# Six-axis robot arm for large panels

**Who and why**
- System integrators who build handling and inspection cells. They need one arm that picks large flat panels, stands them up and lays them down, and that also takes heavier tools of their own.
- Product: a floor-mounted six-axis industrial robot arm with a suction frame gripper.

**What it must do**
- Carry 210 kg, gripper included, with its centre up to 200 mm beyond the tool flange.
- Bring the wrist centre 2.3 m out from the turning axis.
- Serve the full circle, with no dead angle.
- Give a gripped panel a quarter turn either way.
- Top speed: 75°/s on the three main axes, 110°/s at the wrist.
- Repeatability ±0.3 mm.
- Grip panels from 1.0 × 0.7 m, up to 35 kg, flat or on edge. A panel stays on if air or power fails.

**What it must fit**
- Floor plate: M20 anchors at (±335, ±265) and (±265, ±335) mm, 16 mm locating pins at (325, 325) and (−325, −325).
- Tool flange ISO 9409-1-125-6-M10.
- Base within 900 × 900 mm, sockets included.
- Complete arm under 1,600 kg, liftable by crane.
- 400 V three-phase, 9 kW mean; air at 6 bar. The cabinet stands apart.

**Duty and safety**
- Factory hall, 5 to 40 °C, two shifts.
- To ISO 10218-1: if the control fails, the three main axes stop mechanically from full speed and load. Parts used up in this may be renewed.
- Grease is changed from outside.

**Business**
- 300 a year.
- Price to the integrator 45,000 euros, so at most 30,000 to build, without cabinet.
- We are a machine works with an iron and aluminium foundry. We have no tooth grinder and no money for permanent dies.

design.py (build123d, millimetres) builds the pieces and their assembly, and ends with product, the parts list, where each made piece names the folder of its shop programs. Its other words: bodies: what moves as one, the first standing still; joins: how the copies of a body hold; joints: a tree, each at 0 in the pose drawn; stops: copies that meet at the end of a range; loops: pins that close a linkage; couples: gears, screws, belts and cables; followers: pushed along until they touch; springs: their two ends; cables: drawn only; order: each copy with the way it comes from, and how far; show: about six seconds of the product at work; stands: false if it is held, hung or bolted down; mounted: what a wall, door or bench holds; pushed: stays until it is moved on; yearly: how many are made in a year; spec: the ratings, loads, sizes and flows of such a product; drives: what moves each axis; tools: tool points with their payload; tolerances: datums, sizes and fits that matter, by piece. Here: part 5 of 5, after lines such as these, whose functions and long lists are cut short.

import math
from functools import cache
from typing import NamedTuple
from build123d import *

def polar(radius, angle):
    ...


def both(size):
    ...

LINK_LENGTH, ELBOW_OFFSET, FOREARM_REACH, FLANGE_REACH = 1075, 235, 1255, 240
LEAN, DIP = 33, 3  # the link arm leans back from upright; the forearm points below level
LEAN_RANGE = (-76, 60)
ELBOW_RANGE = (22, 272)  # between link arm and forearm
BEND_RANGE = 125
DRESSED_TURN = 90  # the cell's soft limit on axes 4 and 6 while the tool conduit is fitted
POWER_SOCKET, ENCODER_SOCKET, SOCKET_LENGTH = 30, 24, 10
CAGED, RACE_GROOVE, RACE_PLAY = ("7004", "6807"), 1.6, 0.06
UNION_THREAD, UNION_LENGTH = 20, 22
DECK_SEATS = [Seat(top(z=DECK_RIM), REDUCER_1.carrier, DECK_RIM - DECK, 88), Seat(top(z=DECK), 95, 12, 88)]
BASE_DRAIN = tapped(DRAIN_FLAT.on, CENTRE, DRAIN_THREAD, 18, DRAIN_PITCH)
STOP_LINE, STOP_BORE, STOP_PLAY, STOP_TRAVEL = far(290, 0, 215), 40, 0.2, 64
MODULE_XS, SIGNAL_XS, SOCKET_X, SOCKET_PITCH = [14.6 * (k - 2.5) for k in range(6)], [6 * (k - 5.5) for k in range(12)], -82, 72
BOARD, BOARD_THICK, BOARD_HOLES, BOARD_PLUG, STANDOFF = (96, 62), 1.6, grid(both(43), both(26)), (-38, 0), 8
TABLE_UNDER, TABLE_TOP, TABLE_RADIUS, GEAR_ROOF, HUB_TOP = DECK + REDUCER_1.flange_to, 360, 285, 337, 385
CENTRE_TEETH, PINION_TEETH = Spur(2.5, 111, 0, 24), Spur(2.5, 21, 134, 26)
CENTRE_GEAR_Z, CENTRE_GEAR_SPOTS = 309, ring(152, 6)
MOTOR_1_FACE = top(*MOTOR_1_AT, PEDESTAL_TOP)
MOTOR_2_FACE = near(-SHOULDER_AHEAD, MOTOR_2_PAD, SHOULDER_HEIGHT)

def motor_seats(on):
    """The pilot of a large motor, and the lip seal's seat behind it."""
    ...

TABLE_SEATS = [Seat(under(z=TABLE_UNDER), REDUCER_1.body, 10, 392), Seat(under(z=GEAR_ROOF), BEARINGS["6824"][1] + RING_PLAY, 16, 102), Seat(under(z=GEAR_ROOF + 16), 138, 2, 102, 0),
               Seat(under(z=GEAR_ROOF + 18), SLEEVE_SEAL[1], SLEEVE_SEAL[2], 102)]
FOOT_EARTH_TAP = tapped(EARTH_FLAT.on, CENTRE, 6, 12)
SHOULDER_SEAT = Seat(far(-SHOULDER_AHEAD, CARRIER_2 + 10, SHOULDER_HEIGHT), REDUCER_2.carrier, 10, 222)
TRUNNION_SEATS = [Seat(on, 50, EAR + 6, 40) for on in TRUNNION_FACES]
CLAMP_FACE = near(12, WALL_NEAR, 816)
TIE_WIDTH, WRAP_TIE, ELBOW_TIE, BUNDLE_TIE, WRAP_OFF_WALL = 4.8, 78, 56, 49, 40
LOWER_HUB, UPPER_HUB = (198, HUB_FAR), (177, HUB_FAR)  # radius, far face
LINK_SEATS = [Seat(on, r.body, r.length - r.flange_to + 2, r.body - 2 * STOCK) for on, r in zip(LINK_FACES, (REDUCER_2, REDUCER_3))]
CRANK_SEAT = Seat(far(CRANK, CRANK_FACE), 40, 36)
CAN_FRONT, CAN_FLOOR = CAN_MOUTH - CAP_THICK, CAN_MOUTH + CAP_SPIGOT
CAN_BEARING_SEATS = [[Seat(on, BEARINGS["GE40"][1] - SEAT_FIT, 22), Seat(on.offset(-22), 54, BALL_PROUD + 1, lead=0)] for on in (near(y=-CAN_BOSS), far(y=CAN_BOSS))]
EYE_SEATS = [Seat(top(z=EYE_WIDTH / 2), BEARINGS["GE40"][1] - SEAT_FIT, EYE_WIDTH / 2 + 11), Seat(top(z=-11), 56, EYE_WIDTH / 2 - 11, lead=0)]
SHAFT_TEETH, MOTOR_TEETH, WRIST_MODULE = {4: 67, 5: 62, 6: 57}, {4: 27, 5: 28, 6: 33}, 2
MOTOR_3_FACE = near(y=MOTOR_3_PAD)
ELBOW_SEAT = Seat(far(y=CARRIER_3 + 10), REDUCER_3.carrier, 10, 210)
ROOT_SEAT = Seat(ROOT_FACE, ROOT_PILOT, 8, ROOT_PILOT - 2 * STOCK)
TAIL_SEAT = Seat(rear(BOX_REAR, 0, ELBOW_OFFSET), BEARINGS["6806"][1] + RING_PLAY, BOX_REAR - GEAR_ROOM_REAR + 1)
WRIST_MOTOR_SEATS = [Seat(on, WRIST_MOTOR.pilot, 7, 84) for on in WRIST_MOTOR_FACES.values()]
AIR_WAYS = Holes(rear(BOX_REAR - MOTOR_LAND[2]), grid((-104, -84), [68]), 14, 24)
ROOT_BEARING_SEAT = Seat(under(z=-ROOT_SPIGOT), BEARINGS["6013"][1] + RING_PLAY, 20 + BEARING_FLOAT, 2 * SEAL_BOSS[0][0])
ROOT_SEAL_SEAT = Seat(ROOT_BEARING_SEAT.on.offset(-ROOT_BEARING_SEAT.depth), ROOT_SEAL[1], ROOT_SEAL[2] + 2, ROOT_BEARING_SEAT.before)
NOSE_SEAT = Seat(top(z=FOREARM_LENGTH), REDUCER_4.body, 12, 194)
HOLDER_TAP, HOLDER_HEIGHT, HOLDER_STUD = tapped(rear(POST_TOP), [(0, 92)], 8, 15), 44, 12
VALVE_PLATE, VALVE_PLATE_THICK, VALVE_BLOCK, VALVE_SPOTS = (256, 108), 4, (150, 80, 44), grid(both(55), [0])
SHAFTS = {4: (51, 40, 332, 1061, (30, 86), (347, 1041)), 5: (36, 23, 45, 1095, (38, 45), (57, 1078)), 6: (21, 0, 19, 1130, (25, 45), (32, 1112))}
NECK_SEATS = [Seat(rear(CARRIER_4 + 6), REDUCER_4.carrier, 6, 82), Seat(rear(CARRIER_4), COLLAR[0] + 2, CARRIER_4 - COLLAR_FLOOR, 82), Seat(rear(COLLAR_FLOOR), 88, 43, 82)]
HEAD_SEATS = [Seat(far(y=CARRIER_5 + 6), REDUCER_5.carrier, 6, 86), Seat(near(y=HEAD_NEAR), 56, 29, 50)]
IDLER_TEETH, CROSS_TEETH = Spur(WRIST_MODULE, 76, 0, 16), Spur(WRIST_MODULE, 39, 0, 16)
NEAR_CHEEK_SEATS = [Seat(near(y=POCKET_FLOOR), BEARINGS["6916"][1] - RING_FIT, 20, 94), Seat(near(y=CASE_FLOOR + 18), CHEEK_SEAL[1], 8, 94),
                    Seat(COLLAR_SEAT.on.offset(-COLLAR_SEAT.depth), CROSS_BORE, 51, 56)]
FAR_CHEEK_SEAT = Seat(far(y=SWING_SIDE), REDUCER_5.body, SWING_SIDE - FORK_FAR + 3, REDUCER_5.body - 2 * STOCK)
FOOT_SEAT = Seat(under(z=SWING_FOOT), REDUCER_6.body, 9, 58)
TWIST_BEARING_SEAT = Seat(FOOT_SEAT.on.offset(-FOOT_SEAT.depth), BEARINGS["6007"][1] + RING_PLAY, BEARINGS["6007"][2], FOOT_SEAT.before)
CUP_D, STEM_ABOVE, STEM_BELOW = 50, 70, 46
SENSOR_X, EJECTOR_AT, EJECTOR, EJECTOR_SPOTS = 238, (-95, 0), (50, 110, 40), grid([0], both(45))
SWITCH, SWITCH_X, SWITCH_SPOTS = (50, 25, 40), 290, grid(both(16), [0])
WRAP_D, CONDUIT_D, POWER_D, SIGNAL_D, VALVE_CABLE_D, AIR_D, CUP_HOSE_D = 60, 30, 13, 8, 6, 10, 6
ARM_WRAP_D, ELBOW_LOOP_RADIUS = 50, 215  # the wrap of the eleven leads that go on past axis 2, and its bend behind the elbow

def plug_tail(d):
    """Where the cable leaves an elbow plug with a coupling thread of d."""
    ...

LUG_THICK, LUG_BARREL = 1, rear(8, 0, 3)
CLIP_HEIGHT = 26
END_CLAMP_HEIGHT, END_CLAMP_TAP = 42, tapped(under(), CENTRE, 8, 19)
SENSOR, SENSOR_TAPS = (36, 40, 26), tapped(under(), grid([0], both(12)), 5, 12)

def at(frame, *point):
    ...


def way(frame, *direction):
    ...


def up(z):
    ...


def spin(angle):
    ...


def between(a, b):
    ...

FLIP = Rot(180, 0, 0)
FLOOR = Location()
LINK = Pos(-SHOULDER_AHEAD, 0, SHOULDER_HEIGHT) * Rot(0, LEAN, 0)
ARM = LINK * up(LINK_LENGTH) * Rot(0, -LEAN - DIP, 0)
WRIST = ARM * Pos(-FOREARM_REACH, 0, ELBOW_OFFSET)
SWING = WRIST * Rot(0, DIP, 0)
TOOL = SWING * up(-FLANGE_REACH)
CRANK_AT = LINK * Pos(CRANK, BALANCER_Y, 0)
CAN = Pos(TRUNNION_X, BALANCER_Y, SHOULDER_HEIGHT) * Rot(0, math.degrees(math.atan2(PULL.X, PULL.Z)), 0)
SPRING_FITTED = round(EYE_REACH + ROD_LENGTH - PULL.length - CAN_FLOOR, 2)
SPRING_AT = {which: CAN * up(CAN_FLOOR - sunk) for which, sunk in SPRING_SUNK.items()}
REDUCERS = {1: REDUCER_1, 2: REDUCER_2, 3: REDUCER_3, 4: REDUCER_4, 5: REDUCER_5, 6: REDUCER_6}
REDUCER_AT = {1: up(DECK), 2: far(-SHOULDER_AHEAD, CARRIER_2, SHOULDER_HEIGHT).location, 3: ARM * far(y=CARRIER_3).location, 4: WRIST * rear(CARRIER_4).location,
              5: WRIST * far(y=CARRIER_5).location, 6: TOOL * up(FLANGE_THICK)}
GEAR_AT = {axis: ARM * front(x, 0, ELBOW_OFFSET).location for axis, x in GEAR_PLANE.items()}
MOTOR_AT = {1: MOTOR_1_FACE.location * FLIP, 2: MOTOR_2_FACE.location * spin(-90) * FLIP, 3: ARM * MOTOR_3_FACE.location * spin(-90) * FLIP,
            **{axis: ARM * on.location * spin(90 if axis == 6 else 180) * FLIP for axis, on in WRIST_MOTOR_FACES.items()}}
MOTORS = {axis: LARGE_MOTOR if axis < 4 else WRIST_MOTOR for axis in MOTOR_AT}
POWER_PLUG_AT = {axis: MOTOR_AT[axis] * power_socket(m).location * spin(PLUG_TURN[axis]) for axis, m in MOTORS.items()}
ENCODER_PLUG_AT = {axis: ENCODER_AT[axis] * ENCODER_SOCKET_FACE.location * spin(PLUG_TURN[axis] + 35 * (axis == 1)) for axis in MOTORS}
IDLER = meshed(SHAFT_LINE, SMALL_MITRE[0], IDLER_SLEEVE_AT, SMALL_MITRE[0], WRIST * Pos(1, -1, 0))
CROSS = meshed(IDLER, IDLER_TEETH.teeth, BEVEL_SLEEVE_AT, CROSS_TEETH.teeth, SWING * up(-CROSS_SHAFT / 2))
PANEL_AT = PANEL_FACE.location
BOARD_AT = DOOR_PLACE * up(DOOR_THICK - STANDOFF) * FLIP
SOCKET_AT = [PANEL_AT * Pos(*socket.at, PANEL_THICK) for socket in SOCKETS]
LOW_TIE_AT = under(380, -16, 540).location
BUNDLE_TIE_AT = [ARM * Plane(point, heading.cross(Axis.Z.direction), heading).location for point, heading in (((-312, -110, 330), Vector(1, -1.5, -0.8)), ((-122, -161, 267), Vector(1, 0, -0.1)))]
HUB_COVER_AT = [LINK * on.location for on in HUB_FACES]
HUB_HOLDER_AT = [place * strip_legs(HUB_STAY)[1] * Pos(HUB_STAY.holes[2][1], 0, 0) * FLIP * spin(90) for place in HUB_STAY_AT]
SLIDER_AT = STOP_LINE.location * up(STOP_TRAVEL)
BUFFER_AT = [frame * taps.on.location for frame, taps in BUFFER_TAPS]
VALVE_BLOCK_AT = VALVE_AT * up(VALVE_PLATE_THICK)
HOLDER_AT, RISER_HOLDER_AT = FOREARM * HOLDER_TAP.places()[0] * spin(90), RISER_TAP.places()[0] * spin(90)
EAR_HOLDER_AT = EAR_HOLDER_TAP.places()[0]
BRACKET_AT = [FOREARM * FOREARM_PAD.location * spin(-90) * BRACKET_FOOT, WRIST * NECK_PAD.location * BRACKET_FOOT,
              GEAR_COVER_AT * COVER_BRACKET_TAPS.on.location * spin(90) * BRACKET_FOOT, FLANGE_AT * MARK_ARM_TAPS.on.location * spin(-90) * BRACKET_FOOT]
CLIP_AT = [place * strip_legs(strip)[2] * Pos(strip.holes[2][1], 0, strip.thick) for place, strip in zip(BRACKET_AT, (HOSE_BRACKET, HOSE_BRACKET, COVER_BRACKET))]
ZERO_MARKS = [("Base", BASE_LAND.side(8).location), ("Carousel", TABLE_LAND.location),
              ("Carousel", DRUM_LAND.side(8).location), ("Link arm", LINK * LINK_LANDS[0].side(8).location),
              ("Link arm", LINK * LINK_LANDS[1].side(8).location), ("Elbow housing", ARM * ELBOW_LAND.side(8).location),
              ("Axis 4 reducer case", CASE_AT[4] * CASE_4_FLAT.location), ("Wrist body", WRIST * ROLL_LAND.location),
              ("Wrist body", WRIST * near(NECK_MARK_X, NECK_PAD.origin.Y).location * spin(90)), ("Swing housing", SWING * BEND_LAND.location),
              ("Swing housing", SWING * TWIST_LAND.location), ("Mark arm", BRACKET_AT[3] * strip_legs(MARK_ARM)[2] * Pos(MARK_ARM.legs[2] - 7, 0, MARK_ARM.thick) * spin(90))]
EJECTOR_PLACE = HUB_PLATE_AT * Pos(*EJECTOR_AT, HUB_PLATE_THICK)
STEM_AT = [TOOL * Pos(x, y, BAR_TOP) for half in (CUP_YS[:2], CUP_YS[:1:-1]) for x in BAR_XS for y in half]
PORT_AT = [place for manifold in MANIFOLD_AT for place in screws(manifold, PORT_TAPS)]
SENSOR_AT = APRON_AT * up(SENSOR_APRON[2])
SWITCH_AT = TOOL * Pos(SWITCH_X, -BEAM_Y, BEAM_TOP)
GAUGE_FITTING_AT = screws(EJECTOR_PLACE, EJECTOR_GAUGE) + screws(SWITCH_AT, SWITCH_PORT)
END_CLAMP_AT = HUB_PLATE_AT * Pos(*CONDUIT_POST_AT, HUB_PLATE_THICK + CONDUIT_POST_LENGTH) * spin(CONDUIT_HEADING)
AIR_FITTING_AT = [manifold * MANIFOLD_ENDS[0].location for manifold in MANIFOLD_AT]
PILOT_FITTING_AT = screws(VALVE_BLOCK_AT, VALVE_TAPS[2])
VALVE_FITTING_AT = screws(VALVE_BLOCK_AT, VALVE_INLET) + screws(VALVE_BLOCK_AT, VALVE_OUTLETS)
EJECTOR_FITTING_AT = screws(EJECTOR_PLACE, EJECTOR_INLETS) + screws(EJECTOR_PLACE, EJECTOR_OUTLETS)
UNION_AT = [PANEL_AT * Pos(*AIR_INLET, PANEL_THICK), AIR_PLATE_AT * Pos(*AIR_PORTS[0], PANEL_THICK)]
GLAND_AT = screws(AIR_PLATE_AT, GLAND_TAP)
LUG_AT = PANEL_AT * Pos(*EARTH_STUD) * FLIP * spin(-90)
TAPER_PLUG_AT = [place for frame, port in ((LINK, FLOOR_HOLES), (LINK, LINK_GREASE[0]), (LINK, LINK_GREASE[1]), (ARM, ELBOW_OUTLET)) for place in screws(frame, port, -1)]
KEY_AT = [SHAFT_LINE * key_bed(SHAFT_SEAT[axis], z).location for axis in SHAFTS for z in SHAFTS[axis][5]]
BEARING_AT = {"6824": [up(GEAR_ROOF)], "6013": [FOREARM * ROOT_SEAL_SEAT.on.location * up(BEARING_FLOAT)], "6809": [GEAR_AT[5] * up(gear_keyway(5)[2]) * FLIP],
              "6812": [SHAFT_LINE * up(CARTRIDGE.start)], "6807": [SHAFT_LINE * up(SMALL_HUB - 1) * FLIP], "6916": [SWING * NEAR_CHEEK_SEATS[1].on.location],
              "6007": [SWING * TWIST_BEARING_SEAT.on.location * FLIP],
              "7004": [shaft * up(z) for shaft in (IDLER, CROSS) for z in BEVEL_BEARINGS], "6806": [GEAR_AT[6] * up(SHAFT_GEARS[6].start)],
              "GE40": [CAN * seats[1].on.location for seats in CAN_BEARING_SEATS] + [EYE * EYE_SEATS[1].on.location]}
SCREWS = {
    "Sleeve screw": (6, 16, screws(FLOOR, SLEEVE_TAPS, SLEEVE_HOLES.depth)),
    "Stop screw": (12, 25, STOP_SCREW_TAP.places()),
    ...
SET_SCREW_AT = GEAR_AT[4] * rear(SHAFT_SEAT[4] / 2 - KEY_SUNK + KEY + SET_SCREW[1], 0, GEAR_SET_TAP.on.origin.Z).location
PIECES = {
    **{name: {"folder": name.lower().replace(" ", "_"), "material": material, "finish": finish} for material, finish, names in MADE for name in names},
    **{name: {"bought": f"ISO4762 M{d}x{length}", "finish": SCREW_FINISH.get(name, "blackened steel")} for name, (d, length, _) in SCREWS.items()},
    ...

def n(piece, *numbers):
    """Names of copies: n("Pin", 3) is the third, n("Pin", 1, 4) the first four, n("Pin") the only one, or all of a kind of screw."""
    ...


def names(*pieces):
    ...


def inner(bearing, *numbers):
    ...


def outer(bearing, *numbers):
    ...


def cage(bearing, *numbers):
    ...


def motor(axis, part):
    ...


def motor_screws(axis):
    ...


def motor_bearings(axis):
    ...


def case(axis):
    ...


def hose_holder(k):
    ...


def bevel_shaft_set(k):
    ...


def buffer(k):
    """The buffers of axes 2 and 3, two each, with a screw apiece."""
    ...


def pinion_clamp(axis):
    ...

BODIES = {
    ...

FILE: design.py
    "front bearing 5": names(motor_bearings(5)[0]),
    "front bearing 6": names(motor_bearings(6)[0]),
    "rear bearing 6": names(motor_bearings(6)[1]),
    "inner cage": names(cage("6807")),
    "idler cage": names(cage("7004")),
    "bend input": names("Axis 5 reducer input", ("Large mitre gear", 2)),
    "idler shaft": names(*bevel_shaft_set(1), "Idler gear"),
    "swing": names("Swing housing", *case(5), *case(6), ("Wrist case screw", 13, 24), "Bend case screw", "Reducer cover", "Gear cover", "Gear cover screw", "Bevel sleeve", outer("7004", 3, 4),
                   "Bevel sleeve screw", cage("7004", 3, 4), outer("6916"), outer("6007"), "Cheek seal", *hose_holder(3), ("Zero mark", 10, 11), ("Grease plug", 6, 7),
                   ("O-ring 181", 1, 2), ("O-ring 157", 2)),
    "cross shaft": names(*bevel_shaft_set(2), "Cross gear"),
    "twist input": names("Axis 6 reducer input", ("Small mitre gear", 4), inner("6007")),
    "flange": names("Tool flange", "Axis 6 reducer carrier", "Flange screw", "Tool dowel", "Gripper adapter", "Adapter screw", ("Gripper post", 1, 4), "Post screw", "Hub plate",
                    ("Gripper beam", 1, 2), "Beam screw", ("Cross bar", 1, 5), ("Side rail", 1, 2), "Bar screw", ("Manifold", 1, 2), "Manifold screw", ("Manifold plug", 1, 2), ("Port fitting", 1, 22),
                    ("Air fitting", 1, 2), ("Cup stem", 1, 20), ("Stem nut", 1, 20), ("Suction cup", 1, 20), "Vacuum ejector", "Ejector screw", "Sensor bracket", "Distance sensor", "Sensor screw",
                    "Flange dowel", "Mark arm", ("Bracket screw", 7, 8), ("Zero mark", 12), ("Air fitting", 8, 11), "Vacuum switch", "Switch screw", "Sensor apron",
                    "Conduit post", "Conduit end clamp", "End clamp screw"),
}

PRESSED = [
    *[(("Standoff", k), "Battery door") for k in range(1, 5)],
    (inner("6824"), "Axis 1 reducer input"), ("Sleeve seal", "Carousel"), (("Input seal", 1), "Carousel"), (("Input seal", 2), "Carousel"),
    (outer("GE40", 1), "Balancer can"), (outer("GE40", 2), "Balancer can"), (outer("GE40", 3), "Rod eye"), ("Rod wiper", "Rod guide"),
    *[pair for k in (1, 2) for pair in ((inner("GE40", k), ("Trunnion pin", k)), (("Rod bush", k), "Rod guide"))],
    ("Reducer dowel", "Axis 1 reducer case"), (("Reducer dowel", 2), "Axis 3 reducer carrier"), ("Flange dowel", "Axis 6 reducer carrier"),
    (("Input seal", 3), "Elbow housing"), ("Bore seal cap", "Elbow housing"), *[(motor(axis, "seal"), motor(axis, "stator")) for axis in SHAFTS],
    ("Roll pinion", motor(4, "rotor")), ("Bend pinion", motor(5, "rotor")), ("Twist pinion", motor(6, "rotor")), ("Bend gear", "Middle shaft"), ("Twist gear", "Inner shaft"),
    ("Root seal", "Forearm"), ("Outer tube seal", "Outer shaft"), ("Middle tube seal", "Middle shaft"), ("Cartridge seal", "Bevel cartridge"),
    (inner("6013"), "Roll gear"), (inner("6809"), "Bend gear"), (inner("6812"), "Large mitre gear"), (inner("6807"), "Small mitre gear"),
    ("Outer shaft", "Axis 4 reducer input"), ("Middle shaft", "Large mitre gear"), ("Inner shaft", "Small mitre gear"),
    ("Axis 5 reducer input", ("Large mitre gear", 2)), ("Axis 6 reducer input", ("Small mitre gear", 4)), (inner("6007"), ("Small mitre gear", 4)),
    ("Tool dowel", "Tool flange"), (outer("6916"), "Swing housing"), ("Cheek seal", "Swing housing"),
    *[(outer("7004", k), "Idler sleeve" if k < 3 else "Bevel sleeve") for k in range(1, 5)], *[(inner("7004", k), ("Bevel shaft", (k + 1) // 2)) for k in range(1, 5)],
    ("Bevel shaft", ("Small mitre gear", 2)), (("Bevel shaft", 2), ("Small mitre gear", 3)),
]

# These bearings' second rings slide into place, so that nothing is pressed through the balls, and are set with retaining compound.
# The outer rings of 6013, 6809 and 6806 are left free: each is the floating bearing of a long shaft. The 6916's inner ring is bonded against creep once the
# sleeve is screwed down; head and fork are of the same iron, so its C3 play is enough.
RETAINED = [(outer("6824"), "Carousel"), (outer("6812"), "Bevel cartridge"), (outer("6807"), "Large mitre gear"), (outer("6007"), "Swing housing"),
            (inner("6806"), "Twist gear"), (inner("6916"), "Idler sleeve")]
BEDDED = [("Roll gear", "Outer shaft")]  # the same compound takes the play out of this keyed seat
GLUED = [*[(("Zero mark", k + 1), piece) for k, (piece, _) in enumerate(ZERO_MARKS)], ("Clamp pad", "Harness clamp"), *RETAINED, *BEDDED,
         *[(("Crush tube", k), "Stop slider") for k in (1, 2)]]
TIED = [((tie, k), holder) for tie, holder in (("Cable tie", "Harness stay"), ("Short cable tie", "Elbow clamp")) for k in (1, 2)]


# ================================================================ joints and drives

def hinge(name, on, moves, place, axis, limits=None):
    return {"name": name, "type": "hinge", "on": on, "moves": moves, "at": at(place, 0, 0, 0), "axis": axis, **({"range": list(limits)} if limits else {})}


def couple(follows, drive, ratio, follower, driver):
    return {"follows": follows, "drive": drive, "ratio": ratio, "between": names(follower, driver)}


def reduced(follows, axis, sense, output="carrier"):
    return {**couple(follows, f"axis {axis}", sense * REDUCERS[axis].ratio, f"Axis {axis} reducer input", f"Axis {axis} reducer {output}"), "unit": True}


def drive(axis, rated, peak, speed, **more):
    return {"joint": f"axis {axis}", "by": names(motor(axis, "stator"), motor(axis, "rotor")), "rated": rated, "peak": peak, "speed": speed, "brake": True, **more}


ABOVE, BELOW, NEAR_SIDE, FAR_SIDE, BACK, FORWARD = [0, 0, 1], [0, 0, -1], [0, -1, 0], [0, 1, 0], [1, 0, 0], [-1, 0, 0]
AHEAD, BEHIND = way(ARM, -1, 0, 0), way(ARM, 1, 0, 0)
ELBOW_ANGLE = 90 - LEAN - DIP
SPUR_RATIO = {axis: -teeth / MOTOR_TEETH[axis] for axis, teeth in SHAFT_TEETH.items()}

JOINTS = [
    hinge("axis 1", "base", "carousel", up(TABLE_UNDER), ABOVE, both(180)),
    {"name": "stop slider", "type": "slide", "on": "base", "moves": "stop slider", "at": at(SLIDER_AT, 0, 0, 0), "axis": NEAR_SIDE, "range": [0, 2 * STOP_TRAVEL]},
    hinge("axis 2", "carousel", "link arm", LINK, FAR_SIDE, [limit - LEAN for limit in LEAN_RANGE]),
    hinge("axis 3", "link arm", "forearm", ARM, FAR_SIDE, [limit - ELBOW_ANGLE for limit in ELBOW_RANGE]),
    hinge("axis 4", "forearm", "wrist", REDUCER_AT[4], BEHIND, both(360)),
    hinge("axis 5", "wrist", "swing", WRIST, FAR_SIDE, [limit + 90 - DIP for limit in both(BEND_RANGE)]),
    hinge("axis 6", "swing", "flange", REDUCER_AT[6], BELOW, both(360)),
    hinge("centre gear", "carousel", "centre gear", up(CENTRE_GEAR_Z), ABOVE),
    hinge("rotor 1", "carousel", "rotor 1", MOTOR_AT[1], ABOVE),
    hinge("rotor 2", "carousel", "rotor 2", MOTOR_AT[2], FAR_SIDE),
    hinge("rotor 3", "forearm", "rotor 3", MOTOR_AT[3], FAR_SIDE),
    hinge("rotor 4", "forearm", "rotor 4", MOTOR_AT[4], BEHIND),
    hinge("outer shaft", "forearm", "outer shaft", GEAR_AT[4], BEHIND),
    hinge("middle shaft", "wrist", "middle shaft", BEARING_AT["6812"][0], BEHIND),
    hinge("bend input", "wrist", "bend input", REDUCER_AT[5], FAR_SIDE),
    hinge("cross shaft", "swing", "cross shaft", BEARING_AT["7004"][2], NEAR_SIDE),
    hinge("twist input", "swing", "twist input", REDUCER_AT[6], BELOW),
    # The wrist's axes are coupled: rotor 5 turns along when it rolls, and the train of axis 6 when it rolls or bends.
    hinge("rotor 5 with roll", "forearm", "front bearing 5", MOTOR_AT[5], BEHIND),
    hinge("rotor 5", "front bearing 5", "rotor 5", MOTOR_AT[5], BEHIND),
    hinge("rotor 6 with roll", "forearm", "front bearing 6", MOTOR_AT[6], BEHIND),
    hinge("rotor 6 with bend", "front bearing 6", "rear bearing 6", MOTOR_AT[6], BEHIND),
    hinge("rotor 6", "rear bearing 6", "rotor 6", MOTOR_AT[6], BEHIND),
    hinge("inner shaft with bend", "wrist", "inner cage", BEARING_AT["6807"][0], BEHIND),
    hinge("inner shaft", "inner cage", "inner shaft", BEARING_AT["6807"][0], BEHIND),
    hinge("idler shaft with bend", "wrist", "idler cage", BEARING_AT["7004"][0], NEAR_SIDE),
    hinge("idler shaft", "idler cage", "idler shaft", BEARING_AT["7004"][0], NEAR_SIDE),
    hinge("balancer swing", "carousel", "balancer", CAN, FAR_SIDE),
    {"name": "balancer stroke", "type": "slide", "on": "balancer", "moves": "balancer rod", "at": at(CAN, 0, 0, CAN_FRONT), "axis": way(CAN)},
]

COUPLES = [
    reduced("centre gear", 1, 1),
    couple("rotor 1", "centre gear", -CENTRE_TEETH.teeth / PINION_TEETH.teeth, "Table pinion", "Centre gear"),
    reduced("rotor 2", 2, -1, "case"),
    reduced("rotor 3", 3, 1),
    reduced("outer shaft", 4, -1),
    couple("rotor 4", "outer shaft", SPUR_RATIO[4], "Roll pinion", "Roll gear"),
    reduced("bend input", 5, -1, "case"),
    couple("middle shaft", "bend input", -1, "Large mitre gear", ("Large mitre gear", 2)),
    couple("rotor 5", "middle shaft", SPUR_RATIO[5], "Bend pinion", "Bend gear"),
    reduced("twist input", 6, 1),
    couple("cross shaft", "twist input", -1, ("Small mitre gear", 3), ("Small mitre gear", 4)),
    couple("idler shaft", "cross shaft", -CROSS_TEETH.teeth / IDLER_TEETH.teeth, "Idler gear", "Cross gear"),
    couple("inner shaft", "idler shaft", -1, "Small mitre gear", ("Small mitre gear", 2)),
    couple("rotor 6", "inner shaft", SPUR_RATIO[6], "Twist pinion", "Twist gear"),
    couple("rotor 5 with roll", "axis 4", SPUR_RATIO[5], "Bend pinion", "Bend gear"),
    couple("rotor 6 with roll", "axis 4", SPUR_RATIO[6], "Twist pinion", "Twist gear"),
    couple("idler shaft with bend", "axis 5", -1, "Idler gear", "Cross gear"),
    couple("inner shaft with bend", "idler shaft with bend", -1, "Small mitre gear", ("Small mitre gear", 2)),
    couple("rotor 6 with bend", "inner shaft with bend", SPUR_RATIO[6], "Twist pinion", "Twist gear"),
]


# ================================================================ order of assembly

def put(side, travel, *pieces):
    return {"put": [copy for piece in pieces for copy in ([piece] if piece[0] == "@" else names(piece))], "from": side, "travel": travel}


def group(name, first, *steps):
    return {"group": name, "steps": [{"put": names(*first)}, *steps]}


def bearing(name, k=1):
    return [inner(name, k), outer(name, k)] + [cage(name, k)] * (name in CAGED)


def reducer(axis):
    return [*case(axis), f"Axis {axis} reducer carrier"] + [f"Axis {axis} reducer input"] * (axis not in (2, 3))


def ringed(axis, case_ring, carrier_ring, *pressed):
    """A reducer takes its dowel while it lies on the press's table, and then its O-rings."""
    return group(f"reducer {axis}", reducer(axis), *pressed, put(way(REDUCER_AT[axis]), 20, case_ring), put(way(REDUCER_AT[axis] * FLIP), 10, carrier_ring))


def half_rings(travel, screw, count):
    """A ring of screws round the arm goes in from ahead, one half after the other."""
    return [put(AHEAD, travel, (screw, 1, count // 2)), put(AHEAD, travel, (screw, count // 2 + 1, count))]


def put_key(k):
    return put(way(KEY_AT[k - 1]), 10, ("Shaft key", k))


def fit_motor(axis, pinion):
    shaft, back = way(MOTOR_AT[axis]), way(MOTOR_AT[axis] * FLIP)
    return [group(f"motor {axis}", [motor(axis, part) for part in ("stator", "rotor", "brake", "encoder")] + motor_bearings(axis), *[put(shaft, 70, motor(axis, "seal"))] * (axis > 3),
                  put(shaft, 90, pinion), *[put(shaft, 140, piece) for piece in (pinion_clamp(axis) if axis > 3 else [("End screw", axis)])]),
            put(back, 220, f"@motor {axis}"), put(back, 240, motor_screws(axis))]


def fit_plugs(axis):
    return [put(way(ENCODER_PLUG_AT[axis]), 14, ("Signal plug", axis)), put(way(POWER_PLUG_AT[axis]), 14, ("Power plug", axis))]


def fit_bevel_shaft(k, place, sleeve):
    """Both bearings are pressed into the bare sleeve by their outer rings, over a mandrel that centres the spacer.
    The sleeve then goes onto the shaft, which stands on its head, with the ram on the inner rings."""
    key_side = way(place, 1, 0, 0)
    return [group(f"sleeve {k}", [sleeve], put(FAR_SIDE, 30, *bearing("7004", 2 * k - 1)), put(NEAR_SIDE, 70, ("Bearing spacer", k)), put(NEAR_SIDE, 30, *bearing("7004", 2 * k))),
            group(f"bevel shaft {k}", [("Bevel shaft", k)], put(key_side, 10, ("Short key", 2 * k - 1)), put(NEAR_SIDE, 110, ("Small mitre gear", k + 1)),
                  put(NEAR_SIDE, 90, ("Shim ring", 2 * k - 1)), put(NEAR_SIDE, 90, f"@sleeve {k}"), put(NEAR_SIDE, 30, ("Shim ring", 2 * k)), put(key_side, 10, ("Short key", 2 * k))),
            put(NEAR_SIDE, 120, f"@bevel shaft {k}"), put(NEAR_SIDE, 70, f"{sleeve} screw")]


def fit_buffers(*which):
    return [put(way(BUFFER_AT[k - 1]), 70, piece) for k in which for piece in buffer(k)]


def close_holder(k):
    return put(way(SCREWS["Holder screw"][2][k - 1]), 25, ("Holder screw", k))


def close_hub(k, lining, clamp):
    hub, holder = HUB_COVER_AT[k - 1], HUB_HOLDER_AT[k - 1]
    return [group(f"hub cover {k}", [lining], put(way(hub, 0, 1, 0), 50, ("Hub cover", 2 * k - 1)), put(way(hub, 0, -1, 0), 50, ("Hub cover", 2 * k))),
            group(f"hub stay {k}", [("Hub stay", k)], put(way(holder), 20, clamp), put(way(holder * FLIP), 15, ("Holder nut", k))),
            put(FAR_SIDE, 20, f"@hub cover {k}"), put(FAR_SIDE, 20, f"@hub stay {k}"), put(FAR_SIDE, 25, ("Hub cover screw", 6 * k - 5, 6 * k)), close_holder(k + 2)]


def fit_hose_holder(k):
    out = way(BRACKET_AT[k - 1])
    return [group(f"hose holder {k}", hose_holder(k)[:1], put(out, 20, ("Conduit clip", k)), put(way(BRACKET_AT[k - 1] * FLIP), 20, ("Clip screw", k))),
            put(out, 30, f"@hose holder {k}"), put(out, 20, ("Bracket screw", 2 * k - 1, 2 * k))]


CAN_BACK, CAN_AHEAD, ARM_UP = way(CAN), way(CAN * FLIP), way(ARM)
ORDER = [
    # base and axis 1
    group("base", ["Base"], put(ABOVE, 80, "Cable sleeve"), put(ABOVE, 30, "Sleeve screw"), ringed(1, "O-ring 395", "O-ring 240"), put(ABOVE, 230, "@reducer 1"),
          put(BELOW, 200, ("Carrier screw", 1, 12)), put(BELOW, 150, "Harness holder"), close_holder(1), put(way(BASE_DRAIN.on.location), 20, "Drain plug"),
          group("slider", ["Stop slider"], put(FAR_SIDE, 15, "Crush tube"), put(NEAR_SIDE, 15, ("Crush tube", 2))),
          put(ABOVE, 100, "@slider"), put(NEAR_SIDE, 500, "Stop bar"), put(ABOVE, 35, "Stop screw")),
    {"put": ["@base"]},
    put(ABOVE, 100, "Centre gear"), put(ABOVE, 40, "Centre gear screw"), put(ABOVE, 70, *bearing("6824")), put(ABOVE, 30, "Reducer dowel"),
    group("carousel", ["Carousel"], put(BELOW, 80, "Sleeve seal"), put(ABOVE, 30, ("Input seal", 1)), put(NEAR_SIDE, 40, ("Input seal", 2)),
          *fit_buffers(1, 2), put(ABOVE, 20, ("Grease plug", 1, 2)), put(NEAR_SIDE, 20, ("Grease plug", 3)), put(way(FOOT_EARTH_TAP.on.location), 20, "Bonding screw")),
    put(ABOVE, 120, "@carousel"), put(ABOVE, 90, "Turntable screw"),
    *fit_motor(1, "Table pinion"),
    # link arm with both reducers
    group("link arm", ["Link arm"], ringed(2, "O-ring 325", ("O-ring 240", 2)), ringed(3, "O-ring 287", "O-ring 226", put(NEAR_SIDE, 30, ("Reducer dowel", 2))),
          put(NEAR_SIDE, 40, "@reducer 2"), put(NEAR_SIDE, 40, "@reducer 3"), put(NEAR_SIDE, 150, "Case screw"), put(FAR_SIDE, 170, ("Taper plug", 1, 4)),
          put(way(TAPER_PLUG_AT[4]), 20, ("Taper plug", 5, 6))),
    put(FAR_SIDE, 200, "@link arm"), put(NEAR_SIDE, 100, ("Carrier screw", 13, 28)),
    *fit_motor(2, "Axis 2 reducer input"),
    # balancer: a press draws up the springs for the piston's screw, and a collar on the rod holds them until the eye is pinned,
    group("balancer", ["Balancer cap"],
          group("guide", ["Rod guide"], put(CAN_AHEAD, 45, ("Rod bush", 1)), put(CAN_BACK, 40, ("Rod bush", 2)), put(CAN_AHEAD, 15, "Rod wiper")),
          put(CAN_BACK, 40, "@guide"), put(CAN_AHEAD, 40, "Guide screw"), put(CAN_BACK, 280, "Balancer rod"),
          group("eye", ["Rod eye"], put(FAR_SIDE, 40, *bearing("GE40", 3)), put(NEAR_SIDE, 20, "Crank spacer"), put(CAN_BACK, 40, "Rod stud")),
          put(CAN_AHEAD, 50, "@eye"), *[put(CAN_BACK, 540, f"{which} spring") for which in ("Inner", "Middle", "Outer")], put(CAN_BACK, 30, "Balancer piston"),
          put(CAN_BACK, 60, "Piston screw"),
          group("can", ["Balancer can"], put(NEAR_SIDE, 30, *bearing("GE40", 1)), put(FAR_SIDE, 30, *bearing("GE40", 2))), put(CAN_BACK, 500, "@can"),
          put(CAN_AHEAD, 260, "Balancer cap screw"), put(CAN_BACK, 20, "Balancer cover"), put(CAN_BACK, 30, "Balancer cover screw")),
    put(CAN_BACK, 700, "@balancer"), put(NEAR_SIDE, 100, ("Trunnion pin", 1)), put(FAR_SIDE, 100, ("Trunnion pin", 2)),
    put(NEAR_SIDE, 35, ("Trunnion screw", 1, 4)), put(FAR_SIDE, 35, ("Trunnion screw", 5, 8)), put(FAR_SIDE, 90, "Crank pin"), put(FAR_SIDE, 110, "Crank screw"),
    # elbow housing
    group("elbow", ["Elbow housing"], put(NEAR_SIDE, 40, ("Input seal", 3)), *fit_buffers(3, 4), put(NEAR_SIDE, 20, ("Grease plug", 4, 5), ("Taper plug", 7)),
          group("air plate", ["Air plate"], put(AHEAD, 30, ("Bulkhead union", 2), ("Cable gland", 1, 2)), put(BEHIND, 25, ("Bulkhead nut", 2))),
          put(AHEAD, 30, "@air plate"), put(AHEAD, 25, ("Panel screw", 7, 10))),
    put(NEAR_SIDE, 150, "@elbow"), put(NEAR_SIDE, 80, "Elbow screw"),
    *fit_motor(3, "Axis 3 reducer input"),
    # wrist and forearm, on the bench; the shafts' seals pass key seats and grooves on a fitting sleeve
    group("wrist", ["Wrist body"], put(BEHIND, 30, "Cartridge shim"),
          group("middle shaft", ["Middle shaft"], put_key(3), put(AHEAD, 30, "Large mitre gear"), put(BEHIND, 1060, "Middle spacer"), put(BEHIND, 1050, *bearing("6812")),
                group("cartridge", ["Bevel cartridge"], put(AHEAD, 30, "Cartridge seal")), put(BEHIND, 1050, "@cartridge"),
                group("inner shaft", ["Inner shaft"], put_key(5), put(AHEAD, 30, "Small mitre gear"), put(BEHIND, 1120, "Inner spacer"), put(BEHIND, 1120, *bearing("6807")),
                      {"put": n("Steady ring", 1, 2), "in_place": "wound"}), put(AHEAD, 1130, "@inner shaft")),
          put(BEHIND, 260, "@middle shaft"), put(BEHIND, 40, ("Collar screw", 1, 2)), put(BEHIND, 40, ("Collar screw", 3, 4)),
          group("outer shaft", ["Outer shaft"], put_key(1), put(AHEAD, 40, *reducer(4))), put(BEHIND, 900, "@outer shaft"), put(BEHIND, 900, "Neck screw"),
          group("swing housing", ["Swing housing"], put(NEAR_SIDE, 60, "Cheek seal"), put(NEAR_SIDE, 60, *bearing("6916"))), put(BELOW, 200, "@swing housing"),
          group("bend reducer", reducer(5), put(NEAR_SIDE, 100, "O-ring 181"), put(FAR_SIDE, 10, ("O-ring 181", 2)), put(NEAR_SIDE, 60, "O-ring 157"),
                put(NEAR_SIDE, 30, ("Large mitre gear", 2))),
          put(FAR_SIDE, 100, "@bend reducer"), put(FAR_SIDE, 110, "Head screw"),
          put(FAR_SIDE, 20, "Reducer cover"), put(FAR_SIDE, 70, "Bend case screw"), put(FAR_SIDE, 20, ("Grease plug", 6, 7)),
          *fit_bevel_shaft(1, IDLER, "Idler sleeve"), *fit_bevel_shaft(2, CROSS, "Bevel sleeve"), put(NEAR_SIDE, 30, "Idler gear"), put(NEAR_SIDE, 30, "Cross gear"),
          put(NEAR_SIDE, 15, ("End washer", 1, 2)), put(NEAR_SIDE, 25, ("Washer screw", 1, 2)), put(NEAR_SIDE, 20, "Gear cover"), put(NEAR_SIDE, 30, "Gear cover screw"),
          group("twist reducer", reducer(6), put(BELOW, 20, "Flange dowel"), put(ABOVE, 40, ("O-ring 157", 2)),
                group("twist mitre", [("Small mitre gear", 4)], put(BELOW, 20, *bearing("6007"))), put(ABOVE, 30, "@twist mitre")),
          put(BELOW, 50, "@twist reducer"), put(BELOW, 70, ("Wrist case screw", 13, 24)),
          group("tool flange", ["Tool flange"], put(BELOW, 20, "Tool dowel")), put(BELOW, 20, "@tool flange"), put(BELOW, 40, "Flange screw"),
          put(BACK, 20, "Mark arm"), put(BACK, 20, ("Bracket screw", 7, 8)),
          put(BEHIND, 830, "Forearm"), *half_rings(130, "Wrist case screw", 12),
          put(BEHIND, 170, "Root seal"), put(BEHIND, 90, "Outer tube seal"), put(BEHIND, 60, "Middle tube seal"), put_key(2), put_key(4), put_key(6),
          group("roll gear", ["Roll gear"], put(AHEAD, 30, *bearing("6013"))), put(BEHIND, 160, "@roll gear"), put(way(SET_SCREW_AT), 15, "Set screw"),
          group("bend gear", ["Bend gear"], put(AHEAD, 20, *bearing("6809"))), put(BEHIND, 90, "@bend gear"), put(BEHIND, 50, "Twist gear")),
    put(AHEAD, 150, "@wrist"), *half_rings(50, "Forearm screw", 12), put(BEHIND, 30, *bearing("6806")), put(BEHIND, 15, "Bore seal cap"),
    *fit_motor(6, "Twist pinion"), *fit_motor(5, "Bend pinion"), *fit_motor(4, "Roll pinion"),
    # harness, covers and valves: the cables are pulled in before their covers, clamps and plugs, and have no steps of their own
    put(way(EAR_HOLDER_AT), 20, ("Harness holder", 2)), close_holder(2),
    *close_hub(1, "Grommet", ("Harness holder", 3)), *close_hub(2, "Small grommet", "Small harness holder"),
    put(ARM_UP, 20, ("Small harness holder", 2)), close_holder(5), put(NEAR_SIDE, 20, "Elbow clamp"), put(NEAR_SIDE, 25, ("Clamp screw", 3, 4)),
    group("clamp", ["Harness clamp"], put(FAR_SIDE, 90, "Clamp pad")), put(NEAR_SIDE, 90, "@clamp"), put(NEAR_SIDE, 25, ("Clamp screw", 1, 2)),
    put(NEAR_SIDE, 20, "Harness stay"), put(NEAR_SIDE, 25, "Stay screw"), {"put": names(("Cable tie", 1, 2), ("Short cable tie", 1, 2)), "in_place": "tied"},
    *[step for axis in MOTORS for step in fit_plugs(axis)],
    group("panel", ["Connector panel"], put(BACK, 30, "Bulkhead union"), put(FORWARD, 25, "Bulkhead nut"), put(BACK, 25, "Earth screw"), put(FORWARD, 20, "Earth lug"),
          put(FORWARD, 20, "Earth nut"), put(BACK, 30, "Motor socket", "Signal socket"), put(BACK, 45, "Socket screw")),
    put(BACK, 30, "@panel"), put(BACK, 25, ("Panel screw", 1, 6)),
    group("battery door", ["Battery door"], put(BACK, 15, ("Standoff", 1, 4)), put(way(BOARD_AT), 15, "Battery board"), put(way(BOARD_AT), 15, "Board screw")),
    put(BACK, 40, "@battery door"), put(BACK, 20, "Door screw"),
    group("valves", ["Valve plate"], put(ARM_UP, 20, "Valve block"), put(ARM_UP, 20, ("Air fitting", 3, 4)), put(BEHIND, 20, ("Air fitting", 5)),
          put(way(ARM * FLIP), 20, ("Valve screw", 1, 2))),
    put(ARM_UP, 30, "@valves"), put(ARM_UP, 30, "Valve plate screw"), put(AHEAD, 20, ("Air fitting", 6, 7)), put(ARM_UP, 60, "Valve cover"), put(ARM_UP, 20, ("Valve screw", 3, 4)),
    *[step for k in (1, 2, 3) for step in fit_hose_holder(k)],
    # calibration
    *[put(way(place), 10, ("Zero mark", k + 1)) for k, (_, place) in enumerate(ZERO_MARKS)],
    # gripper
    put(BELOW, 20, "Gripper adapter"), put(BELOW, 40, "Adapter screw"),
    group("gripper", ["Hub plate"], put(BELOW, 20, ("Gripper beam", 1, 2)), put(ABOVE, 30, "Beam screw"), put(BELOW, 20, ("Cross bar", 1, 5)), put(ABOVE, 20, ("Side rail", 1, 2)),
          put(BELOW, 30, "Bar screw"), put(ABOVE, 70, ("Cup stem", 1, 20)), put(BELOW, 60, ("Stem nut", 1, 20)), put(BELOW, 20, ("Suction cup", 1, 20)),
          put(ABOVE, 20, ("Manifold", 1, 2)), put(ABOVE, 40, "Manifold screw"),
          put(ABOVE, 15, ("Port fitting", 1, 20)), put(FORWARD, 15, ("Air fitting", 1, 2)), put(BACK, 15, ("Manifold plug", 1, 2)),
          group("ejector", ["Vacuum ejector"], put(ABOVE, 15, ("Air fitting", 8, 9)), put(FORWARD, 15, ("Air fitting", 10, 11)), put(NEAR_SIDE, 15, ("Port fitting", 21))),
          put(ABOVE, 20, "@ejector"), put(BELOW, 30, "Ejector screw"), put(ABOVE, 20, "Conduit post"), put(ABOVE, 20, "Conduit end clamp"), put(BELOW, 110, "End clamp screw"),
          put(ABOVE, 20, "Vacuum switch"), put(BELOW, 40, "Switch screw"), put(FORWARD, 15, ("Port fitting", 22)),
          group("sensor", ["Sensor bracket"], put(NEAR_SIDE, 20, "Sensor apron"), put(NEAR_SIDE, 20, "Distance sensor"), put(FAR_SIDE, 20, ("Sensor screw", 1, 2))), put(ABOVE, 20, "@sensor"),
          put(ABOVE, 20, ("Sensor screw", 3, 4)), put(ABOVE, 20, ("Gripper post", 1, 4))),
    put(BELOW, 40, "@gripper"), put(BELOW, 120, "Post screw"),
]


# ================================================================ harness

def station(body, frame, point, direction=None):
    return body, Vector(at(frame, *point)), Vector(way(frame, *direction)).normalized() if direction else None


def steered(stations):
    """Gives each station without a direction that of its neighbours' chord."""
    chord = lambda k: (stations[k + 1][1] - stations[k][1]).normalized() if 0 <= k < len(stations) - 1 else Vector()
    return [(body, point, (chord(k - 1) + chord(k)).normalized() if direction is None else direction) for k, (body, point, direction) in enumerate(stations)]


def cable(d, finish, *stations):
    return {"d": d, "finish": finish, "through": [[body, [round(v, 2) for v in point], [round(v, 4) for v in direction]] for body, point, direction in steered(stations)]}


def strand(trunk, offset):
    """One cable of a bundle: the trunk's stations, shifted by an offset that follows its bends."""
    shifted, offset, heading = [], Vector(offset), trunk[0][2]
    for body, point, direction in trunk:
        if heading.cross(direction).length > 1e-6:
            offset = offset.rotate(Axis((0, 0, 0), heading.cross(direction)), heading.get_angle(direction))
        shifted.append((body, point + offset, direction))
        heading = direction
    return shifted


def into(body, place, depth=0):
    """The end of a cable that enters a plug or fitting against its z."""
    return station(body, place, (0, 0, depth), (0, 0, -1))


def out_of(body, place, depth=0):
    return station(body, place, (0, 0, depth), (0, 0, 1))


def looped_into(tail, side, radius):
    """A half turn behind a wrist motor's plug, coming from one side."""
    _, point, _ = into("forearm", tail)
    side, back = Vector(way(ARM, *side)).normalized(), Vector(BEHIND)
    return [("forearm", point + side * 2 * radius, back), ("forearm", point + (side + back) * radius, -side), ("forearm", point, -back)]


def half_loop(start, end, radius, arcs=4):
    """Between two stations that point opposite ways: a long bend, a straight and a short bend, all on the end's body."""
    (_, first, out), (body, last, _) = start, end
    drop = (first - last).dot(out)
    span = last - first + out * drop
    across, turn = span.normalized(), math.atan2(span.length - 2 * radius, -drop)
    on_bend = lambda centre, a: (body, centre + (out * math.sin(a) - across * math.cos(a)) * radius, out * math.cos(a) + across * math.sin(a))
    return [start, *[on_bend(first + across * radius, turn * (k + 1) / arcs) for k in range(arcs)], on_bend(last - across * radius, turn), end]


POWER_TAIL = {axis: place * plug_tail(POWER_SOCKET).location for axis, place in POWER_PLUG_AT.items()}
SIGNAL_TAIL = {axis: place * plug_tail(ENCODER_SOCKET).location for axis, place in ENCODER_PLUG_AT.items()}
# Between the holder in the base and the clamp on the carousel, 780 mm of harness take the half turn of axis 1: 230 degrees a metre, in cable rated for 360.
RISER = [station("base", FLOOR, (240, -40, 88), (-1, 0.35, 0)), *[station("base", RISER_HOLDER_AT, (0, y, HOLDER_HEIGHT), FAR_SIDE) for y in both(20)],
         station("base", FLOOR, (0, 0, 170), ABOVE)]
ARCH = [station("carousel", CLAMP_FACE.location, (0, 16, WRAP_OFF_WALL), (0, 1, 0)), station("carousel", FLOOR, (58, 0, 934)),
        station("carousel", FLOOR, (170, -8, 976), BACK), station("carousel", FLOOR, (295, -14, 915)), station("carousel", FLOOR, (358, -16, 760)),
        out_of("carousel", LOW_TIE_AT), station("carousel", FLOOR, (365, 170, 370), FAR_SIDE)]
CLIMB = [*[station("carousel", EAR_HOLDER_AT, (0, y, HOLDER_HEIGHT), FAR_SIDE) for y in both(20)],
         station("carousel", FLOOR, (230, 680, 460)), station("carousel", FLOOR, (-160, 630, 620)),
         station("link arm", LINK, (0, LOWER_HUB[1] + 50, 0), NEAR_SIDE), station("link arm", LINK, (0, LOWER_HUB[1] - 10, 0), NEAR_SIDE)]
INSIDE = [station("link arm", LINK, (-12, 276, 80), (-0.15, 0, 1)), station("link arm", LINK, (-58, 268, 450), ABOVE),
          station("link arm", LINK, (0, 256, LINK_LENGTH - 80), ABOVE)]
# The hub's holder lies on axis 3, so the loop keeps its shape and only twists: laid in at mid range, by 120 degrees a metre each way.
OVER = [station("link arm", LINK, (0, UPPER_HUB[1] - 10, LINK_LENGTH), FAR_SIDE),
        *half_loop(station("link arm", HUB_HOLDER_AT[1], (0, 0, HOLDER_HEIGHT), NEAR_SIDE), station("forearm", HOLDER_AT, (0, 0, HOLDER_HEIGHT), FAR_SIDE), ELBOW_LOOP_RADIUS)]
CLAMPED = [out_of("forearm", BUNDLE_TIE_AT[0]), station("forearm", ARM, (-226, -160, 278), (1, 0, -0.15)), out_of("forearm", BUNDLE_TIE_AT[1])]
TRUNK = steered(RISER + ARCH + CLIMB + INSIDE + OVER + CLAMPED)
BRANCH = len(RISER + ARCH) - 1

# Places in the bundle (radius, angle) as it leaves the panel: the cables of motors 1 and 2 lie outside and leave it first.
POWER_LAY = {1: (21, 0), 2: (21, 180), 3: (9.5, 45), 4: (9.5, 135), 5: (9.5, 225), 6: (9.5, 315)}
SIGNAL_LAY = {1: (25, 62), 2: (25, 118), 3: (20, 38), 4: (20, 142), 5: (20, 218), 6: (20, 322), "valves": (17, 79), "air": (16.5, 270), "sensors": (17, 101)}


def laid(lay, count=None):
    return strand(TRUNK[:count], (0, *polar(*lay)))


def motor_end(axis, tail, out):
    """From the bundle to a motor's plug; out keeps the signal cable beside the power cable."""
    if axis == 1:
        return [station("carousel", FLOOR, (335 + out, -95, 432 + out)), station("carousel", FLOOR, (245, -160 - 2 * out, 465 + out)), into("carousel", tail, 50), into("carousel", tail)]
    if axis == 2:
        return [station("carousel", FLOOR, (325, -75 + out, 420)), station("carousel", FLOOR, (170, -82 + out, 402)), station("carousel", FLOOR, (20, -84 + out, 408)),
                station("carousel", FLOOR, (-100, -135 - out, 440 + out)), into("carousel", tail, 30), into("carousel", tail)]
    if axis == 3:
        return [station("forearm", ARM, (-30, -225 - out, 190)), station("forearm", ARM, (85, -275 - out, 75)), station("forearm", ARM, (180, -225 - out, -50 + out)), into("forearm", tail)]
    if axis == 4:
        return [station("forearm", ARM, (-40, -178 + out, 250))] + looped_into(tail, (0, 0, -1), 44)
    if axis == 5:
        return [station("forearm", ARM, (-45, -190, 205 + out)), station("forearm", ARM, (25, -228, 130 + out))] + looped_into(tail, (0, -0.65, -0.75), 44)
    return [station("forearm", ARM, (-30, -140, 240)), station("forearm", ARM, (110 + out, -110, 236)), station("forearm", ARM, (190 + 3 * out, -20, 262)),
            station("forearm", ARM, (180 + 4 * out, 66, 350)), into("forearm", tail)]


def motor_cable(axis, d, contact, lay, tail, out):
    return cable(d, "#8f9294 plastic", into("base", contact, -16), *laid(lay, BRANCH if axis < 3 else None), *motor_end(axis, tail, out))


def valve_line(start, lay, fitting, end, k, aside=0):
    """From the panel through the elbow housing's lower room to a fitting, and from there to the valve block; aside lays two cables side by side."""
    inlet, y = ARM * AIR_WAYS.places()[k] * Pos(0, aside), 24 * k - 12
    feed = [start, *laid(lay), station("forearm", ARM, (-70 + y / 2, -165 + aside, 215), BELOW), station("forearm", ARM, (-66 + y / 2, -165 + aside, 112), BELOW),
            station("forearm", inlet, (-36, 0, 44), (1, 0, 0)), into("forearm", inlet), into("forearm", inlet, -22), out_of("forearm", fitting, -36), out_of("forearm", fitting, -UNION_LENGTH)]
    loop = [out_of("forearm", fitting, 2 * AIR_D), station("forearm", ARM, (-400, -80 + aside, 55 + y)), station("forearm", ARM, (-470 + 100 * k - aside, -100 + aside, 190), ABOVE),
            station("forearm", ARM, (-400 + 20 * k - aside, -80 + aside, 320)), station("forearm", ARM, (-440, y - aside, 352), (-1, 0, 0)), end]
    return feed, loop


def valve_socket(y):
    return station("forearm", VALVE_BLOCK_AT, (-VALVE_BLOCK[0] / 2, y, 20), (1, 0, 0))


AIR_FEED, AIR_LOOP = valve_line(into("base", UNION_AT[0], -UNION_LENGTH), SIGNAL_LAY["air"], UNION_AT[1], into("forearm", VALVE_FITTING_AT[0], 2 * AIR_D), 0)
VALVE_FEED, VALVE_LOOP = valve_line(into("base", SOCKET_AT[1] * Pos(SIGNAL_XS[-1], -11), -16), SIGNAL_LAY["valves"], GLAND_AT[0], valve_socket(-8), 1, VALVE_CABLE_D / 2)
SENSOR_FEED, SENSOR_LOOP = valve_line(into("base", SOCKET_AT[1] * Pos(SIGNAL_XS[-3], -11), -16), SIGNAL_LAY["sensors"], GLAND_AT[1], valve_socket(-18), 1, -VALVE_CABLE_D / 2)


def through_clip(body, k, sense):
    return station(body, CLIP_AT[k], (0, 0, CLIP_HEIGHT), (0, sense, 0))

# The conduit belongs to the gripper. Its loops have slack for DRESSED_TURN of axes 4 and 6 each way, and the controller is set to that limit while it is fitted;
# the joints' ranges are those of the arm, for tools without lines.
CONDUIT = steered([station("forearm", CLIP_AT[0], (0, 14, CLIP_HEIGHT), NEAR_SIDE), station("forearm", WRIST, (390, -172, -80), BELOW),
                   station("wrist", WRIST, (294, -140, -181), (-1, 0.33, 0)), station("wrist", WRIST, (198, -109, -80), ABOVE), through_clip("wrist", 1, 1),
                   station("wrist", WRIST, (135, -140, 100)), station("swing", SWING, (10, -172, 128), (-1, -0.2, 0)), station("swing", SWING, (-103, -186, 15), BELOW),
                   through_clip("swing", 2, -1), station("swing", SWING, (92, -200, -98), (0.87, -0.37, -0.33)), station("swing", SWING, (142, -264, -155), (0, -0.75, -0.66)),
                   station("swing", SWING, (92, -329, -213), (-0.87, -0.37, -0.33)), station("swing", SWING, (-10, -324, -225), (-0.87, 0.5, 0)),
                   *[station("flange", END_CLAMP_AT, (0, y, END_CLAMP_HEIGHT), FAR_SIDE) for y in both(12)]])


def tool_line(lay, lead, end):
    """From the valve block through the conduit to the ejector; lay: its place in the conduit."""
    return [*lead, station("forearm", ARM, (-850 + lay[0], -135 + lay[1], 325 - lay[1])), *strand(CONDUIT, way(ARM, *lay, 0)), end]


DRIVE_HOSE, BLOW_OFF_HOSE = (tool_line((-2, y), [out_of("forearm", outlet, 2 * AIR_D), station("forearm", ARM, (-770, -23 + 1.5 * y, 348 - y))], into("flange", inlet, 2 * AIR_D))
                             for y, outlet, inlet in zip(both(AIR_D / 2), VALVE_FITTING_AT[1:], EJECTOR_FITTING_AT))
TOOL_LEAD = tool_line((6, 0), [station("forearm", VALVE_BLOCK_AT, (-VALVE_BLOCK[0] / 2, 28, 20), FORWARD), station("forearm", ARM, (-450, -28, 352), BACK),
                               station("forearm", ARM, (-418, -62, 312)), station("forearm", ARM, (-510, -66, 274), FORWARD), station("forearm", ARM, (-690, -72, 302))],
                      into("flange", EJECTOR_PLACE * Pos(-14, -16, EJECTOR[2])))


def lashing(body, place, d):
    return cable(4, "black plastic", *[station(body, place * spin(angle), (d / 2, 0, 0), (0, 1, 0)) for angle in range(0, 361, 60)])


def cup_hose(port, stem):
    start, end = out_of("flange", port, 2 * CUP_HOSE_D), into("flange", stem, STEM_ABOVE)
    crown = (start[1] + end[1]) / 2 + Vector(0, 0, 38 + (start[1] - end[1]).length / 8)
    return cable(CUP_HOSE_D, "#3f97d0 plastic", start, ("flange", crown, (end[1] - start[1]).normalized()), end)


# Supply, from the cabinet (left out, with its fuses) to the two sockets and the air inlet on the panel.
# Of the motor socket's 42 contacts 30 are used; of the signal socket's 72, 36 for the encoders, 7 for the battery board and 12 for valves and sensors.
# - 400 V three-phase from six servo drives, through the motor socket: motors 1 to 3 take 15 A (39 A peak) on 4 x 2.5 mm2,
#   motors 4 to 6 take 7 A (21 A peak) on 4 x 1.5 mm2. The earth core ends on the panel's earth screw.
# - 24 V, 1.2 A a brake, from each drive's brake output, on a pair in that motor's power cable.
#   The stop buttons on cabinet and pendant take the drives' torque and this rail away; the brakes then close.
# - 5 V, 0.15 A an encoder, with its serial pair and the winding's thermistor, from each drive through the signal socket.
# - 3.6 V, 0.05 mA an encoder, from the battery board's two fused cells to the signal socket, and on in each signal cable.
# - 24 V, 0.5 A from two of the cabinet's outputs to the valve block's coils, on the black cable. The white one takes 24 V, 0.1 A and two inputs by way of
#   the valve block, the conduit and the ejector's distributor to the vacuum switch and the distance sensor.
# - Air at 6 bar to the valve block, and in two hoses through the conduit to the ejector; vacuum from there to two manifolds and twenty cups.
#   The first valve drives the ejector. The second, shut at rest, blows into both circuits behind their non-return valves: their 0.6 litres at most fill in 0.2 s,
#   and the arm moves off once the vacuum switch reports it. If air or power fails, the non-return valves hold the panel for as long as leakage lets them.
CABLES = [
    *[motor_cable(axis, POWER_D, SOCKET_AT[0] * Pos(MODULE_XS[axis - 1], 0), POWER_LAY[axis], POWER_TAIL[axis], 0) for axis in MOTORS],
    *[motor_cable(axis, SIGNAL_D, SOCKET_AT[1] * Pos(SIGNAL_XS[2 * axis - 2], 0), SIGNAL_LAY[axis], SIGNAL_TAIL[axis], 14) for axis in MOTORS],
    cable(AIR_D, "#8f9294 plastic", *AIR_FEED),
    cable(AIR_D, "#3f97d0 plastic", *AIR_LOOP),
    cable(VALVE_CABLE_D, "black rubber", *VALVE_FEED, *VALVE_LOOP),
    cable(VALVE_CABLE_D, "#d8d8d0 plastic", *SENSOR_FEED, *SENSOR_LOOP),
    cable(AIR_D, "#2f6fc4 plastic", out_of("forearm", PILOT_FITTING_AT[0], 2 * AIR_D), station("forearm", between(*PILOT_FITTING_AT), (0, 0, 62)),
          into("forearm", PILOT_FITTING_AT[1], 2 * AIR_D)),
    cable(WRAP_D, "#9aa0a4 plastic", *TRUNK[len(RISER) - 1:len(RISER + ARCH + CLIMB)]),
    cable(ARM_WRAP_D, "black plastic", *INSIDE),
    cable(ARM_WRAP_D, "black plastic", *OVER),
    cable(WRAP_D, "black plastic", *RISER[1:3]),
    lashing("carousel", LOW_TIE_AT, WRAP_D),
    *[lashing("forearm", place, BUNDLE_TIE) for place in BUNDLE_TIE_AT],
    cable(5, "#b5b83a plastic", into("base", SOCKET_AT[0] * Pos(48, 0), -16), station("base", LUG_AT, (20, 22, 46)), station("base", LUG_AT, (29, 2, 16), BELOW),
          into("base", LUG_AT * LUG_BARREL.location, 6)),
    cable(4, "black rubber", out_of("base", BOARD_AT * Pos(*BOARD_PLUG), BOARD_THICK), station("base", PANEL_AT, (5, 4, -50), FORWARD),
          out_of("base", SOCKET_AT[1] * Pos(SIGNAL_XS[-1], 11), -16)),
    cable(AIR_D, "black rubber", *DRIVE_HOSE),
    cable(AIR_D, "black rubber", *BLOW_OFF_HOSE),
    cable(VALVE_CABLE_D, "black rubber", *TOOL_LEAD),
    cable(CONDUIT_D, "black plastic", *CONDUIT),
    *[cable(AIR_D, "#3f97d0 plastic", out_of("flange", outlet, 2 * AIR_D), station("flange", TOOL, (-275, 205 * side, -95), (0, side, 0)),
            into("flange", fitting, 2 * AIR_D)) for side, outlet, fitting in zip((-1, 1), EJECTOR_FITTING_AT[2:], AIR_FITTING_AT)],
    *[cup_hose(port, stem) for port, stem in zip(PORT_AT, STEM_AT)],
    cable(5, "black rubber", station("flange", EJECTOR_PLACE, (10, -EJECTOR[1] / 2, 12), NEAR_SIDE), station("flange", TOOL, (80, -140, -85)), station("flange", TOOL, (150, -320, -85)),
          station("flange", SENSOR_AT, (0, SENSOR[1] / 2, 13), NEAR_SIDE)),
    cable(CUP_HOSE_D, "#3f97d0 plastic", out_of("flange", GAUGE_FITTING_AT[0], 2 * CUP_HOSE_D), station("flange", TOOL, (-40, -102, -70), BACK), into("flange", GAUGE_FITTING_AT[1], 2 * CUP_HOSE_D)),
    cable(4, "black rubber", station("flange", EJECTOR_PLACE, (18, -EJECTOR[1] / 2, 16), NEAR_SIDE), station("flange", TOOL, (-45, -85, -88), BACK),
          station("flange", TOOL, (160, -90, -94), BACK), station("flange", SWITCH_AT, (-SWITCH[0] / 2, 0, 14), BACK)),
]


# ================================================================ tolerances

def fits(*seats):
    """Bored seats hold H7, milled pilots H8."""
    return {"general": "ISO 2768-mK", "features": [{"at": at(s.on.location, s.d / 2, 0, -s.depth / 2), "size": "H7" if s.d <= 100 else "H8"} for s in seats]}


TOLERANCES = {
    "Base": fits(*DECK_SEATS),
    "Carousel": fits(*TABLE_SEATS[:2], SHOULDER_SEAT, motor_seats(MOTOR_1_FACE)[0], motor_seats(MOTOR_2_FACE)[0], *TRUNNION_SEATS),
    "Link arm": fits(*LINK_SEATS, CRANK_SEAT),
    "Balancer can": fits(*(seat for seat, _ in CAN_BEARING_SEATS)),
    "Rod eye": fits(EYE_SEATS[0]),
    "Elbow housing": fits(ELBOW_SEAT, motor_seats(MOTOR_3_FACE)[0], ROOT_SEAT, TAIL_SEAT, *WRIST_MOTOR_SEATS),
    "Forearm": fits(ROOT_BEARING_SEAT, ROOT_SEAL_SEAT, NOSE_SEAT),
    "Wrist body": fits(NECK_SEATS[0], NECK_SEATS[2], *HEAD_SEATS),
    "Swing housing": fits(*NEAR_CHEEK_SEATS, FAR_CHEEK_SEAT, FOOT_SEAT, TWIST_BEARING_SEAT),
}

product = {
    "name": "Six-axis industrial robot arm, 210 kg payload, with a suction frame gripper",
    "yearly": 300,
    "pieces": PIECES,
    "bodies": BODIES,
    "joins": [[*names(a, b), kind] for kind, pairs in (("press", PRESSED), ("glue", GLUED), ("tie", TIED)) for a, b in pairs],
    "joints": JOINTS,
    "couples": COUPLES,
    "loops": [{"between": ["balancer rod", "link arm"], "at": at(CRANK_AT, 0, 0, 0), "axis": FAR_SIDE}],
    "springs": [{"copy": f"{which.title()} spring-1", "from": ["balancer", at(place, 0, 0, 0)], "to": ["balancer rod", at(place, 0, 0, SPRING_FITTED)]} for which, place in SPRING_AT.items()],
    "stops": [{"joint": "stop slider", "at": 2 * STOP_TRAVEL * k, "between": names(("Crush tube", k + 1), "Base")} for k in (0, 1)],
    "followers": [{"joint": "stop slider", "between": names("Stop slider", "Carousel"), "pushed": True}],
    "drives": [drive(1, 3900, 9800, 95), drive(2, 5800, 15000, 85), drive(3, 5300, 12000, 95), drive(4, 1250, 2900, 125),
               drive(5, 1250, 3000, 125, **{"with": "axis 4"}), drive(6, 690, 1900, 190, **{"with": "axis 4"})],  # motor 6 turns with axis 5 too
    # Axes 2 and 3 are rated by their motors' 35 N m through reducers of 80% efficiency, up to 1500 rpm; the top speeds are for short moves.
    # The payload takes in the gripper's 15 kg, and may have its centre 200 mm beyond the flange. Axis 3 then holds 5220 N m at most.
    # Beside the balancer, which gives 7200 N m at full lean, axis 2 holds 5720 N m at most, at 28 degrees of lean.
    "tools": [{"on": "Tool flange-1", "at": at(TOOL, 0, 0, 0), "payload_kg": 210}],
    "cables": CABLES,
    "order": ORDER,
    "tolerances": TOLERANCES,
    "show": [{"move": {"axis 2": -55, "axis 3": 35, "axis 5": 20}, "seconds": 1.2},
             {"move": {"axis 2": -25, "axis 3": 35, "axis 5": -10}, "seconds": 0.8},
             {"move": {"axis 1": 90, "axis 4": DRESSED_TURN, "axis 5": 45, "axis 6": DRESSED_TURN}, "seconds": 1.3},
             {"move": {"axis 1": 180, "axis 2": -55, "axis 3": 35, "axis 4": 0, "axis 5": 20, "axis 6": -DRESSED_TURN}, "seconds": 1.4},
             {"move": {f"axis {axis}": 0 for axis in MOTORS}, "seconds": 2.2}],
    "stands": False,
    "mounted": ["Base-1"],
    "spec": {"grams": 1315000, "volts": 400, "watts": 9000,  # estimates: 1300 kg for the arm and 15 kg for the gripper, and the mean power of a cycle
             "mates": [["Tool flange-1", "PCD 125"]],
             "flows": [{"of": "air", "bar": 1, "in": at(port, 0, 0, 1), "out": at(fitting, 0, 0, 1), "bore": 2.5} for port, fitting in zip(PORT_AT[9::10], AIR_FITTING_AT)]},  # the manifolds hold a vacuum, not a pressure
}
